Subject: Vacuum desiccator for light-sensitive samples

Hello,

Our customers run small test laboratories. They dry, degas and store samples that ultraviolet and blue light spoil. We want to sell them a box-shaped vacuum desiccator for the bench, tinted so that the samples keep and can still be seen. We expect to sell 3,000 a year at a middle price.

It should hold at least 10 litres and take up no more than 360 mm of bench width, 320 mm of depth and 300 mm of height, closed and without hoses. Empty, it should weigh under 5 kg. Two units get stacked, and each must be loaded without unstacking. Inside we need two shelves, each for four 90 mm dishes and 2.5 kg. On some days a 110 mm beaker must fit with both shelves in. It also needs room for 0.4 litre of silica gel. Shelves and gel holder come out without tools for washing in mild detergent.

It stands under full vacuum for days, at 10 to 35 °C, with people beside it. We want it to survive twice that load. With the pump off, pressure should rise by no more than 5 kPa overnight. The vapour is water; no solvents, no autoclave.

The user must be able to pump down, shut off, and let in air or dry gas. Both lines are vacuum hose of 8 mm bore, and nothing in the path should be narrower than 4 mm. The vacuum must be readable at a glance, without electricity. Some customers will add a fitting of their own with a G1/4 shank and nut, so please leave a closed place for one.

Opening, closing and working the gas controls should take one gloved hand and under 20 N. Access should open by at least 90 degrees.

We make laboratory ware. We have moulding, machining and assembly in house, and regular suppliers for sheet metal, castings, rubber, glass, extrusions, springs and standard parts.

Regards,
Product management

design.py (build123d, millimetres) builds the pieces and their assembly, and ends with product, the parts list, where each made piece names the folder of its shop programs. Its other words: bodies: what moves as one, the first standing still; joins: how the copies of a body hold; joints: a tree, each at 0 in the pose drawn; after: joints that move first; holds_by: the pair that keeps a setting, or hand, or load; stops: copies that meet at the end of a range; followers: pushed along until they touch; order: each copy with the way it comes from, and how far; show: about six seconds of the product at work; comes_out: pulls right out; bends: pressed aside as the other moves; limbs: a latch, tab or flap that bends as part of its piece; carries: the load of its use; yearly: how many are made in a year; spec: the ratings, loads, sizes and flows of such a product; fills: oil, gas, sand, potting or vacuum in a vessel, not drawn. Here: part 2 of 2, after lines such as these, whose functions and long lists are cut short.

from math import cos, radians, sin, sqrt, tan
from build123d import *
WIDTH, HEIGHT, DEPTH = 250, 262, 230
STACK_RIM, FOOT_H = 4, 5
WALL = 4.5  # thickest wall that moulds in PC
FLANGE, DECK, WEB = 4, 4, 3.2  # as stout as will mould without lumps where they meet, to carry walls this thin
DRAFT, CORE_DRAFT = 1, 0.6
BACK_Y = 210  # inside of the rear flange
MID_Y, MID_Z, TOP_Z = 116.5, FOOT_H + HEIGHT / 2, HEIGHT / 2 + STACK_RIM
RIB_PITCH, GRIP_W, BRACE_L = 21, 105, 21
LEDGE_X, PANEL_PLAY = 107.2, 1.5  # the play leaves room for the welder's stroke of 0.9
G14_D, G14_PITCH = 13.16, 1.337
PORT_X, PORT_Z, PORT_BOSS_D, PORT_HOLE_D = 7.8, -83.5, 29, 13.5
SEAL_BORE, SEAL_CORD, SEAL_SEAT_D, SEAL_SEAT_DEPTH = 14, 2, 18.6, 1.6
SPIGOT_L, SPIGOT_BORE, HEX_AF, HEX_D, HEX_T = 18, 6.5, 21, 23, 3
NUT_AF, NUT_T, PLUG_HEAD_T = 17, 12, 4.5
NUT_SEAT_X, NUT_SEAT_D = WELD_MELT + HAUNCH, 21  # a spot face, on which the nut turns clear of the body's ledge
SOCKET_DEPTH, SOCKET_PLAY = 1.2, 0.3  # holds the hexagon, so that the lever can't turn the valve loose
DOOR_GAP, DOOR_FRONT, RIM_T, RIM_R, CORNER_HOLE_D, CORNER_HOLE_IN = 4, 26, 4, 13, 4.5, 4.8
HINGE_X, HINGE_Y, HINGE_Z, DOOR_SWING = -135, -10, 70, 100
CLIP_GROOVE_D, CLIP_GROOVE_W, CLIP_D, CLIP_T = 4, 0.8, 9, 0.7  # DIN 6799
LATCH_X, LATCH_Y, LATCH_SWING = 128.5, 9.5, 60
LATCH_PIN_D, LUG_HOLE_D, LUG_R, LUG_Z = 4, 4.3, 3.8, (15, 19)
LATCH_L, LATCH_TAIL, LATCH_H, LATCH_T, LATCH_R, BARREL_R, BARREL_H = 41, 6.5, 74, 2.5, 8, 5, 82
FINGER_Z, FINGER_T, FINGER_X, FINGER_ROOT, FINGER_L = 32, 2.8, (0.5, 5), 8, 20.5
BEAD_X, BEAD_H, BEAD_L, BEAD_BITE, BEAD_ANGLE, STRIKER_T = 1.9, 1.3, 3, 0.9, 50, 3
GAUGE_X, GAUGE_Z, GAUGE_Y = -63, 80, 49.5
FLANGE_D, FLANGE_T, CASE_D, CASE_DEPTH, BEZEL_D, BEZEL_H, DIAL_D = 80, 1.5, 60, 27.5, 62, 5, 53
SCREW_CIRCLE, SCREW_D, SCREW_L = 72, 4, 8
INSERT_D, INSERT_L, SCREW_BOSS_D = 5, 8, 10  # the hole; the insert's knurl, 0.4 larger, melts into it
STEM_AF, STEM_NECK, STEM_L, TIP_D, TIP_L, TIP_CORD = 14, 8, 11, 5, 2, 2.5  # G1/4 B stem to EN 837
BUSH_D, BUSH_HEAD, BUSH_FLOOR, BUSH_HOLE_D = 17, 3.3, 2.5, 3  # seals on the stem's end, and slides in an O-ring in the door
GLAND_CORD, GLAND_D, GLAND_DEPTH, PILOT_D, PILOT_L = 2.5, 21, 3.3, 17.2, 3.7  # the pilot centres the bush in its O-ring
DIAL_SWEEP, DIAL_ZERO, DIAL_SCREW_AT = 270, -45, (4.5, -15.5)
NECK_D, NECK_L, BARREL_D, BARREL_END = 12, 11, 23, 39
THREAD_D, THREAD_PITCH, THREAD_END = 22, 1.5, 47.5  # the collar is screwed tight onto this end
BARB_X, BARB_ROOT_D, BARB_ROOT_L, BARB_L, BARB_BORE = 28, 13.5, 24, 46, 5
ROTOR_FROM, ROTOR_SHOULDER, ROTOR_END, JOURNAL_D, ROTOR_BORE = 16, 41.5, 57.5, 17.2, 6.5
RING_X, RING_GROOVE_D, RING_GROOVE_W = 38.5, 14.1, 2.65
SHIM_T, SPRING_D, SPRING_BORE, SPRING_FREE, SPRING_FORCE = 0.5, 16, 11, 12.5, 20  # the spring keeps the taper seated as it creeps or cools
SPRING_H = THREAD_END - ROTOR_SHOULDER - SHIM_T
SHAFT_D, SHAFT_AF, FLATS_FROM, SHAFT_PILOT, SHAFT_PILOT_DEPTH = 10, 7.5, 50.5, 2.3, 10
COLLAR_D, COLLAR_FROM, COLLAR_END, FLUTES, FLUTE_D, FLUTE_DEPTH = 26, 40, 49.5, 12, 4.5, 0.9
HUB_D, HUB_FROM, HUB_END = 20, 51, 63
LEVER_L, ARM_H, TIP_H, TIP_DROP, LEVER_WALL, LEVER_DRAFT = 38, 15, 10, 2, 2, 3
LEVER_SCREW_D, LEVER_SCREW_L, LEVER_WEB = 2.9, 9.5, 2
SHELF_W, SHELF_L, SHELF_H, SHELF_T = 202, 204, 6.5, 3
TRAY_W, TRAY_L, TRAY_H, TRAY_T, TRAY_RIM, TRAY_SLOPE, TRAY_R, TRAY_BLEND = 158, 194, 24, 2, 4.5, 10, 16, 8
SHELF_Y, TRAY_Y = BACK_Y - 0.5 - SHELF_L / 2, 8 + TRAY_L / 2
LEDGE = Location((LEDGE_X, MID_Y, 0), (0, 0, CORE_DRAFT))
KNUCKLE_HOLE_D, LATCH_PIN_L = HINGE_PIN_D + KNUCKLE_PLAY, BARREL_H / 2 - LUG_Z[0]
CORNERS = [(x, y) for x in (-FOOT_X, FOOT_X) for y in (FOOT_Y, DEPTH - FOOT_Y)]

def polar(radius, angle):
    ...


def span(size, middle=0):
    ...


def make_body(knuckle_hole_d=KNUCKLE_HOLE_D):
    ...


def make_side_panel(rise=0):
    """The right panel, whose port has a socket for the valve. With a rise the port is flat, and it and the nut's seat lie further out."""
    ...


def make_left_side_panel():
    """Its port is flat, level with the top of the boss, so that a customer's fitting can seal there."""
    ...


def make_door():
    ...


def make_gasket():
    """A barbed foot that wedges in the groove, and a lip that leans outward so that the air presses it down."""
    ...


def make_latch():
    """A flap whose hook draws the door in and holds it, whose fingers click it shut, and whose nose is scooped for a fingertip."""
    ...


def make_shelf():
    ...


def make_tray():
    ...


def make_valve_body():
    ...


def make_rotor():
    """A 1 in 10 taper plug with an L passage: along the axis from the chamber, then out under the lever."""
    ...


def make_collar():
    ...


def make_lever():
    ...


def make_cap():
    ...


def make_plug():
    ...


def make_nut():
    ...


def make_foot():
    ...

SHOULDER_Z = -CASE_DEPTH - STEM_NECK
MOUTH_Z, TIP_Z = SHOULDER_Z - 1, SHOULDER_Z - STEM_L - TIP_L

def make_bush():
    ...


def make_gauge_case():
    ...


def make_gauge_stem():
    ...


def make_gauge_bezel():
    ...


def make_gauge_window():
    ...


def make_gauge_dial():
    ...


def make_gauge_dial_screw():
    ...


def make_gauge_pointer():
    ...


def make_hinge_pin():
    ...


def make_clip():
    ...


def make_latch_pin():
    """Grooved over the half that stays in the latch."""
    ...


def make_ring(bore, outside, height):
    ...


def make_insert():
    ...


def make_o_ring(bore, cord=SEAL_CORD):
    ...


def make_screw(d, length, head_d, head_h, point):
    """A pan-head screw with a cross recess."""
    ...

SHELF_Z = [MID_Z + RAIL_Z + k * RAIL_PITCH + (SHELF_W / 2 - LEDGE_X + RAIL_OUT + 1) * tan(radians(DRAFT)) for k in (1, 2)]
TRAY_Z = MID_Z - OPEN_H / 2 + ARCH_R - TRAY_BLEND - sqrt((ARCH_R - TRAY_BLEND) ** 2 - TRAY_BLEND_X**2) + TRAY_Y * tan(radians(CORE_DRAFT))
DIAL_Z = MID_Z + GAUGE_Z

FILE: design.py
SIDES = [Location((0, 0, MID_Z)) * LEDGE, Location((-LEDGE_X, MID_Y, MID_Z), (0, 0, 180 - CORE_DRAFT))]
VALVE, SPARE = (side * Location((x, 0, PORT_Z)) for side, x in zip(SIDES, (PORT_X, PORT_X + SOCKET_DEPTH)))


def on_valve(x, y=0):
    return [round(value, 2) for value in (VALVE * Location((x, y, 0))).position]


if __name__ == "__main__":
    cabinet = Location((0, 0, MID_Z))
    gauge = Location((GAUGE_X, -GAUGE_Y, DIAL_Z), (90, 0, 0))
    outward, inward = Rot(0, 90, 0), Rot(0, -90, 0) * Rot(0, 0, 30)
    foot, shelf, nut, seal = make_foot(), make_shelf(), make_nut(), make_o_ring(SEAL_BORE)
    hinges = [Location((HINGE_X, HINGE_Y, MID_Z + z)) for z in (-HINGE_Z, HINGE_Z)]
    pivot = Location((LATCH_X, LATCH_Y, MID_Z))
    hinge_pin, clip, latch_pin = make_hinge_pin(), make_clip(), make_latch_pin()
    insert, screw, dial_screw = make_insert(), make_screw(SCREW_D, SCREW_L, 8, 3.1, 0.5), make_gauge_dial_screw()
    assembly = Compound(children=[
        cabinet * make_body(),  # Body-1
        SIDES[0] * make_side_panel(),  # Side panel-1
        SIDES[1] * make_left_side_panel(),  # Left side panel-1
        *[Location((x, y, FOOT_H)) * foot for x, y in CORNERS],  # Foot
        cabinet * make_door(),  # Door-1
        cabinet * make_gasket(),  # Door gasket-1
        *[hinge * hinge_pin for hinge in hinges],  # Hinge pin
        *[hinge * Location((0, 0, -CLIP_T / 2), (0, 0, -90)) * clip for hinge in hinges],  # Hinge clip
        pivot * make_latch(),  # Latch-1
        *[pivot * Rot(turn, 0, 0) * Location((0, 0, BARREL_H / 2)) * latch_pin for turn in (0, 180)],  # Latch pin
        *[Location((0, SHELF_Y, z)) * shelf for z in SHELF_Z],  # Shelf
        Location((0, TRAY_Y, TRAY_Z), (CORE_DRAFT, 0, 0)) * make_tray(),  # Tray-1
        VALVE * make_valve_body(),  # Valve body-1
        VALVE * make_rotor(),  # Valve rotor-1
        VALVE * Location((RING_X, 0, 0)) * outward * seal,  # Rotor O-ring-1
        VALVE * Location((ROTOR_SHOULDER, 0, 0)) * outward * make_ring(SHAFT_D + 0.1, SPRING_D, SHIM_T),  # Thrust washer-1
        VALVE * Location((THREAD_END - SPRING_H, 0, 0)) * outward * make_ring(SPRING_BORE, SPRING_D, SPRING_H),  # Rotor spring-1
        VALVE * make_collar(),  # Valve collar-1
        VALVE * make_lever(),  # Valve lever-1
        VALVE * Location((ROTOR_END + LEVER_WEB, 0, 0)) * outward * make_screw(LEVER_SCREW_D, LEVER_SCREW_L, 5.5, 2.4, 1.1),  # Lever screw-1
        VALVE * Location((HUB_END, 0, 0)) * make_cap(),  # Lever cap-1
        SPARE * make_plug(),  # Port plug-1
        *[port * Location((-SEAL_SEAT_DEPTH / 2, 0, 0)) * outward * seal for port in (VALVE, SPARE)],  # Port O-ring
        *[port * Location((NUT_SEAT_X - PORT_X, 0, 0)) * inward * nut for port in (VALVE, SPARE)],  # Port nut
        gauge * make_bush(),  # Bush-1
        gauge * Location((0, 0, DOOR_GAP + WALL - GAUGE_Y - GLAND_DEPTH + GLAND_CORD / 2)) * make_o_ring(BUSH_D, GLAND_CORD),  # Bush O-ring-1
        gauge * Location((0, 0, TIP_Z + TIP_L / 2)) * make_o_ring(TIP_D, TIP_CORD),  # Stem O-ring-1
        gauge * make_gauge_case(),  # Gauge case-1
        gauge * make_gauge_stem(),  # Gauge stem-1
        gauge * make_gauge_bezel(),  # Gauge bezel-1
        gauge * make_gauge_window(),  # Gauge window-1
        gauge * make_gauge_dial(),  # Gauge dial-1
        gauge * make_gauge_pointer(),  # Gauge pointer-1
        *[gauge * Location((way * DIAL_SCREW_AT[0], DIAL_SCREW_AT[1], FLANGE_T + 0.5)) * dial_screw for way in (-1, 1)],  # Gauge dial screw
        *[gauge * place * insert for place in PolarLocations(SCREW_CIRCLE / 2, 3, 90)],  # Insert
        *[gauge * place * Location((0, 0, FLANGE_T)) * screw for place in PolarLocations(SCREW_CIRCLE / 2, 3, 90)],  # Gauge screw
    ])

AMBER, WHITE = "#b8620a clear", "white plastic"
GAUGE = "flanged back-entry vacuum gauge 60, -0.1 to 0 MPa, class 1.6, G1/4"
SPIGOT_THREAD = {"male": True, "d": G14_D, "pitch": G14_PITCH, "from": [-1, 0, 0], "to": [-SPIGOT_L, 0, 0]}
BARREL_THREAD = {"male": True, "d": THREAD_D, "pitch": THREAD_PITCH, "from": [BARREL_END, 0, 0], "to": [THREAD_END, 0, 0]}
COLLAR_THREAD = {"male": False, "d": THREAD_D, "pitch": THREAD_PITCH, "from": [COLLAR_FROM, 0, 0], "to": [THREAD_END, 0, 0]}
NUT_THREAD = {"male": False, "d": G14_D, "pitch": G14_PITCH, "from": [0, 0, 0], "to": [0, 0, NUT_T]}
STEM_THREAD = {"male": True, "d": G14_D, "pitch": G14_PITCH, "from": [0, 0, SHOULDER_Z], "to": [0, 0, SHOULDER_Z - STEM_L]}
BUSH_THREAD = {"male": False, "d": G14_D, "pitch": G14_PITCH, "from": [0, 0, MOUTH_Z], "to": [0, 0, TIP_Z]}
GAUGE_COPIES = ["Gauge case-1", "Gauge stem-1", "Gauge bezel-1", "Gauge window-1", "Gauge dial-1", "Gauge dial screw-1", "Gauge dial screw-2"]
GAUGE_SCREWS = ["Gauge screw-1", "Gauge screw-2", "Gauge screw-3"]
INSERTS = ["Insert-1", "Insert-2", "Insert-3"]
FEET = ["Foot-1", "Foot-2", "Foot-3", "Foot-4"]
RIGHT, FRONT, REAR, ABOVE, BELOW = [1, 0, 0], [0, -1, 0], [0, 1, 0], [0, 0, 1], [0, 0, -1]
OUT, IN = ([way * value for value in (*polar(1, CORE_DRAFT), 0)] for way in (1, -1))  # along the valve
SPARE_OUT = [-OUT[0], OUT[1], 0]
TRAY_WAY = [0, -cos(radians(CORE_DRAFT)), -sin(radians(CORE_DRAFT))]
FINGERS = {"upper finger": 1, "lower finger": -1}
OPEN = {"latch": LATCH_SWING, "door": DOOR_SWING}
LATCH_GRIP = {"grip": "Latch-1", "at": [LATCH_X + BARREL_R - LATCH_T / 2, LATCH_Y - LATCH_L + 3, MID_Z], "hold": "Body-1", "by": [[name, "Door-1"] for name in FINGERS], "source": "worked"}
DOOR_GRIP = {"grip": "Door-1", "at": [WIDTH / 2 - RIM_T / 2, RIM_T - DOOR_FRONT, MID_Z + HINGE_Z], "hold": "Body-1", "by": [["Door gasket-1", "Body-1"]], "source": "worked"}

product = {
    "name": "Cubic vacuum desiccator, 11 L, amber polycarbonate",
    "yearly": 3000,
    "pieces": {
        "Body": {"folder": "body", "material": "PC", "finish": AMBER},
        "Side panel": {"folder": "side_panel", "material": "PC", "finish": AMBER},
        "Left side panel": {"folder": "left_side_panel", "material": "PC", "finish": AMBER},
        "Door": {"folder": "door", "material": "PC", "finish": AMBER},
        "Door gasket": {"folder": "gasket", "material": "silicone", "finish": "light grey rubber"},
        "Latch": {"folder": "latch", "material": "PP", "finish": "#6e4e32 plastic"},
        "Shelf": {"folder": "shelf", "material": "PC", "finish": "clear"},
        "Tray": {"folder": "tray", "material": "PP", "finish": WHITE},
        "Foot": {"folder": "foot", "material": "rubber EPDM", "finish": "#8a8a88 rubber"},
        "Valve body": {"folder": "valve_body", "material": "PP", "finish": WHITE, "threads": [SPIGOT_THREAD, BARREL_THREAD]},
        "Valve rotor": {"folder": "rotor", "material": "PTFE", "finish": WHITE},
        "Valve collar": {"folder": "collar", "material": "PP", "finish": WHITE, "threads": [COLLAR_THREAD]},
        "Valve lever": {"folder": "lever", "material": "PP", "finish": WHITE},
        "Lever cap": {"folder": "cap", "material": "PP", "finish": WHITE},
        "Port plug": {"folder": "plug", "material": "PP", "finish": "dark grey plastic", "threads": [SPIGOT_THREAD]},
        "Port nut": {"folder": "nut", "material": "PP", "finish": "dark grey plastic", "threads": [NUT_THREAD]},
        "Bush": {"folder": "bush", "material": "PP", "finish": "dark grey plastic", "threads": [BUSH_THREAD]},
        "Hinge pin": {"folder": "hinge_pin", "material": "stainless steel 303", "finish": "stainless steel"},
        "Hinge clip": {"bought": f"DIN6799 {CLIP_GROOVE_D}", "material": "stainless spring steel 301", "finish": "stainless steel"},
        "Latch pin": {"bought": f"grooved pin ISO 8745 {LATCH_PIN_D} x {LATCH_PIN_L:g}, half-length taper grooves", "material": "stainless steel 304", "finish": "stainless steel"},
        "Thrust washer": {"bought": f"shim ring DIN 988 {SHAFT_D} x {SPRING_D} x {SHIM_T}", "material": "stainless steel 304", "finish": "stainless steel"},
        "Rotor spring": {"bought": f"crest-to-crest wave spring {SPRING_D} x {SPRING_BORE}, free length {SPRING_FREE}, {SPRING_FORCE} N at {SPRING_H}",
                         "material": "stainless spring steel 301", "finish": "stainless steel", "grams": 1},
        "Port O-ring": {"bought": f"ORING {SEAL_BORE}x{SEAL_CORD}", "material": "rubber FKM"},
        "Rotor O-ring": {"bought": f"ORING {SEAL_BORE}x{SEAL_CORD}", "material": "rubber FKM"},
        "Bush O-ring": {"bought": f"ORING {BUSH_D}x{GLAND_CORD}", "material": "rubber FKM"},
        "Stem O-ring": {"bought": f"ORING {TIP_D}x{TIP_CORD}", "material": "rubber FKM"},
        "Lever screw": {"bought": f"TAPPING {LEVER_SCREW_D}x{LEVER_SCREW_L}", "material": "stainless steel 304", "finish": "stainless steel"},
        "Insert": {"bought": f"INSERT M{SCREW_D}x{INSERT_L}"},
        "Gauge screw": {"bought": f"ISO7045 M{SCREW_D}x{SCREW_L}", "material": "stainless steel 304", "finish": "stainless steel"},
        "Gauge case": {"bought": GAUGE, "material": "stainless steel 304", "finish": "#55565c paint", "grams": 95},
        "Gauge stem": {"bought": GAUGE, "material": "stainless steel 316", "finish": "stainless steel", "grams": 24, "threads": [STEM_THREAD]},
        "Gauge bezel": {"bought": GAUGE, "material": "stainless steel 304", "finish": "chrome", "grams": 10},
        "Gauge window": {"bought": GAUGE, "material": "glass", "finish": "clear", "grams": 8},
        "Gauge dial": {"bought": GAUGE, "material": "aluminium", "finish": "white paint", "grams": 3},
        "Gauge dial screw": {"bought": GAUGE, "material": "stainless steel 304", "finish": "stainless steel"},
        "Gauge pointer": {"bought": GAUGE, "material": "aluminium", "finish": "black paint", "grams": 0.2},
    },
    "bodies": {
        "cabinet": ["Body-1"],
        "door": ["Door-1", "Door gasket-1", "Bush-1", "Bush O-ring-1", "Stem O-ring-1", *GAUGE_COPIES, *INSERTS, *GAUGE_SCREWS],
        "pointer": ["Gauge pointer-1"],
        "latch": ["Latch-1", "Latch pin-1", "Latch pin-2"],
        "rotor": ["Valve rotor-1", "Rotor O-ring-1", "Valve lever-1", "Lever screw-1", "Lever cap-1"],
        "lower shelf": ["Shelf-1"],
        "upper shelf": ["Shelf-2"],
        "tray": ["Tray-1"],
    },
    "joins": [
        *[[panel, "Body-1", "weld"] for panel in ("Side panel-1", "Left side panel-1")],
        *[[foot, "Body-1", "snap"] for foot in FEET],
        *[[f"Hinge clip-{k}", f"Hinge pin-{k}", "snap"] for k in (1, 2)],
        *[[f"Latch pin-{k}", "Latch-1", "press"] for k in (1, 2)],
        ["Door gasket-1", "Door-1", "press"],
        *[[insert, "Door-1", "press"] for insert in INSERTS],  # knurled and set with heat
        ["Lever cap-1", "Valve lever-1", "press"],  # and a bead, as deep as the moulds strip, springs into a groove
    ],
    "joints": [
        {"name": "latch", "type": "hinge", "on": "cabinet", "moves": "latch", "at": [LATCH_X, LATCH_Y, MID_Z], "axis": ABOVE, "range": [0, LATCH_SWING], "holds_by": ["Latch-1", "Door-1"]},
        # under vacuum the door also settles 1 mm along its slots, onto its lands
        {"name": "door", "type": "hinge", "on": "cabinet", "moves": "door", "at": [HINGE_X, HINGE_Y, MID_Z], "axis": BELOW, "range": [0, DOOR_SWING], "after": {"latch": LATCH_SWING}, "holds_by": "hand"},
        # turned by hand; the taper, which the spring presses home, holds it as well as the O-ring
        {"name": "valve", "type": "hinge", "on": "cabinet", "moves": "rotor", "at": on_valve(BARB_X), "axis": IN, "holds_by": ["Rotor O-ring-1", "Valve body-1"]},
        {"name": "pointer", "type": "hinge", "on": "door", "moves": "pointer", "at": [GAUGE_X, -GAUGE_Y - FLANGE_T - 1, DIAL_Z], "axis": FRONT, "range": [0, DIAL_SWEEP], "holds_by": "load"},
        # the shelves slide in any of four pairs of rails, and the tray on the floor
        *[{"name": name, "type": "slide", "on": "cabinet", "moves": name, "at": [0, SHELF_Y, z], "axis": FRONT, "range": [0, BACK_Y], "after": OPEN, "comes_out": True}
          for name, z in zip(("lower shelf", "upper shelf"), SHELF_Z)],
        {"name": "tray", "type": "slide", "on": "cabinet", "moves": "tray", "at": [0, TRAY_Y, TRAY_Z], "axis": TRAY_WAY, "range": [0, BACK_Y], "after": OPEN, "comes_out": True},
    ],
    "stops": [
        {"joint": "door", "at": DOOR_SWING, "between": ["Door-1", "Body-1"]},
        {"joint": "latch", "at": LATCH_SWING, "between": ["Latch-1", "Body-1"]},
    ],
    "limbs": [{"name": name, "of": "Latch-1", "box": [[WIDTH / 2 - LATCH_X, -FINGER_ROOT - FINGER_L - 0.5, z[0]], [WIDTH / 2 - LATCH_X + FINGER_X[1] + 0.5, -FINGER_ROOT, z[1]]],
               "at": [WIDTH / 2 + sum(FINGER_X) / 2, LATCH_Y - FINGER_ROOT, MID_Z + way * (FINGER_Z - FINGER_T / 2)], "axis": [way, 0, 0], "range": [0, 3]}
              for name, way in FINGERS.items() for z in [span(2 * FINGER_T, way * (FINGER_Z - BEAD_H))]],
    "followers": [{"joint": name, "between": [name, "Door-1"], "toward": -1} for name in FINGERS],
    "bends": [["Door gasket-1", "Body-1"]],  # the lip is drawn free, reaching into the face that folds it over
    "order": [
        {"put": ["Body-1"]},
        {"put": ["Side panel-1"], "from": OUT, "travel": 45},
        {"put": ["Left side panel-1"], "from": SPARE_OUT, "travel": 55},
        {"put": FEET, "from": BELOW, "travel": 15},
        {"group": "plug", "steps": [{"put": ["Valve rotor-1"]}, {"put": ["Rotor O-ring-1"], "from": IN, "travel": 35}]},
        {"group": "valve", "steps": [
            {"put": ["Valve body-1"]},
            {"put": ["@plug"], "from": OUT, "travel": 40},
            {"put": ["Thrust washer-1"], "from": OUT, "travel": 25},
            {"put": ["Rotor spring-1"], "from": OUT, "travel": 25},
            {"put": ["Valve collar-1"], "from": OUT, "travel": 25},
            {"put": ["Valve lever-1"], "from": OUT, "travel": 15},
            {"put": ["Lever screw-1"], "from": OUT, "travel": 20},
            {"put": ["Lever cap-1"], "from": OUT, "travel": 10}]},
        {"put": ["Port O-ring-1"], "from": OUT, "travel": 25},
        {"put": ["@valve"], "from": OUT, "travel": 45},
        {"put": ["Port nut-1"], "path": [[-30 * v for v in OUT], [0, -140, 0]]},
        {"put": ["Port O-ring-2"], "from": SPARE_OUT, "travel": 40},
        {"put": ["Port plug-1"], "from": SPARE_OUT, "travel": 60},
        {"put": ["Port nut-2"], "path": [[-30 * v for v in SPARE_OUT], [0, -140, 0]]},
        {"put": ["Tray-1"], "from": TRAY_WAY, "travel": DEPTH},
        {"put": ["Shelf-1", "Shelf-2"], "from": FRONT, "travel": DEPTH},
        {"group": "gauge", "steps": [
            {"put": [*GAUGE_COPIES, "Gauge pointer-1"]},
            {"put": ["Stem O-ring-1"], "from": REAR, "travel": 10},
            {"put": ["Bush-1"], "from": REAR, "travel": 20}]},
        {"group": "door", "steps": [
            {"put": ["Door-1"]},
            {"put": INSERTS, "from": FRONT, "travel": 15},
            {"put": ["Bush O-ring-1"], "from": FRONT, "travel": 50},
            {"put": ["@gauge"], "from": FRONT, "travel": 65},
            {"put": GAUGE_SCREWS, "from": FRONT, "travel": 25},
            {"put": ["Door gasket-1"], "from": REAR, "travel": 20}]},
        {"put": ["@door"], "from": FRONT, "travel": 40},
        {"put": ["Hinge pin-1"], "from": BELOW, "travel": 100},
        {"put": ["Hinge pin-2"], "from": ABOVE, "travel": 100},
        {"put": ["Hinge clip-1", "Hinge clip-2"], "path": [[0, 15, 0], [-20, 0, 0]]},
        {"put": ["Latch-1"], "from": RIGHT, "travel": 30},
        # both are pressed flush between flat jaws that reach in from the side
        {"put": ["Latch pin-1"], "path": [[0, 0, LATCH_PIN_L + 2], [20, 0, 0]]},
        {"put": ["Latch pin-2"], "path": [[0, 0, -LATCH_PIN_L - 2], [20, 0, 0]]},
    ],
    "show": [
        {"move": {"latch": LATCH_SWING}, "seconds": 0.4},
        {"move": {"door": DOOR_SWING}, "seconds": 1},
        {"move": {"lower shelf": 90}, "seconds": 0.6},
        {"move": {"lower shelf": 0}, "seconds": 0.6},
        {"move": {"door": 0}, "seconds": 1},
        {"move": {"latch": 0}, "seconds": 0.4},
        {"move": {"pointer": DIAL_SWEEP}, "seconds": 1.2},
        {"move": {"valve": 90}, "seconds": 0.6},
        {"move": {"valve": 180}, "seconds": 0.5},
        {"move": {"pointer": 0}, "seconds": 0.7},
    ],
    "carries": [{"on": [shelf], "newtons": 30} for shelf in ("Shelf-1", "Shelf-2")],
    "fills": [{"in": "Body-1", "of": "vacuum", "litres": 11}],
    "spec": {
        "size": [322, 285, 271],
        "grams": 4200,
        "bar": -1,
        "range_c": [5, 40],
        "mates": [],  # the barbs take a hose; no face follows a labware standard
        "wetted": ["Body-1", "Side panel-1", "Left side panel-1", "Door-1", "Door gasket-1", "Shelf-1", "Tray-1", "Valve body-1", "Valve rotor-1", "Port plug-1", "Port nut-1", "Bush-1", "Gauge stem-1"],
        "meets": ["water"],
        "loads": [{"in": "Body-1", "bar": -1}],
        "flows": [
            {"of": "air", "bar": -1, "in": on_valve(2 - SPIGOT_L), "out": on_valve(BARB_X, way * (BARB_L - 2)),
             "open": {"valve": angle}, "shut": {"valve": 90}, "bore": 4} for way, angle in ((-1, 0), (1, 180))],
        "acts": [
            {"act": "lid latch", "joint": "latch", "from": 0, "to": LATCH_SWING, **LATCH_GRIP, "curve": [[0, 1.5], [0.3, 1.5], [4, 11], [4.5, -1.5], [6.5, 0.2], [LATCH_SWING, 0.2]]},
            {"act": "swing the door open", "joint": "door", "from": 0, "to": DOOR_SWING, **DOOR_GRIP, "curve": [[0, -3], [0.3, 0.2], [DOOR_SWING, 0.2]]},
            {"act": "draw out the tray", "joint": "tray", "from": 0, "to": BACK_Y, "grip": "Tray-1", "at": [0, TRAY_Y - TRAY_L / 2 + TRAY_RIM + 1.5, TRAY_Z + TRAY_H / 2 - 2], "hold": "Body-1",
             "by": [["Tray-1", "Body-1"]], "curve": [[0, 0.3], [BACK_Y, 0.3]], "source": "worked"},
            {"act": "draw out a shelf", "joint": "lower shelf", "from": 0, "to": BACK_Y, "grip": "Shelf-1", "at": [0, SHELF_Y - SHELF_L / 2 + 5, SHELF_Z[0] + SHELF_H], "hold": "Body-1",
             "by": [["Shelf-1", "Side panel-1"], ["Shelf-1", "Left side panel-1"]], "curve": [[0, 0.6], [55, 0.6], [110, 2], [BACK_Y, 0.6]], "source": "worked"},
            {"act": "push the door shut", "joint": "door", "from": DOOR_SWING, "to": 0, **DOOR_GRIP, "curve": [[DOOR_SWING, 0.2], [2, 0.2], [0.3, 0.5], [0, 5]]},
            {"act": "lid latch", "joint": "latch", "from": LATCH_SWING, "to": 0, **LATCH_GRIP, "curve": [[LATCH_SWING, 0.2], [6.5, 0.2], [4.5, 5], [4.2, 2], [1, 7], [0.7, 0], [0, 1.5]]},
            {"act": "hose on barb", "mate": "vacuum hose, 8 mm bore", "grip": "Valve body-1", "at": on_valve(BARB_X, -BARB_L), "hold": "Body-1",
             "by": ["hose stretched over three crests"], "curve": [[0, 0], [6, 25], [12, 35], [20, 45]], "source": "worked"},
            *[{"act": act, "joint": "valve", "from": start, "to": end, "grip": "Valve lever-1", "at": on_valve((HUB_FROM + HUB_END) / 2, 5 - LEVER_L), "hold": "Body-1",
               "by": [["Valve rotor-1", "Valve body-1"], ["Rotor O-ring-1", "Valve body-1"]], "curve": [[start, force], [end, force]], "source": "worked"}
              for act, start, end, force in (("turn the valve to the pump", 90, 0, 9), ("turn the valve shut", 0, 90, 14), ("turn the valve to vent", 90, 180, 14))],  # the vacuum draws the taper in
            {"act": "lift", "mate": "bench", "grip": "Body-1", "at": [WIDTH / 2 - 6, MID_Y + GRIP_W / 4, MID_Z + TOP_Z - DECK / 2], "by": ["weight"], "curve": [[0, 0], [1, 37], [100, 37]], "source": "worked"},
        ],
    },
}
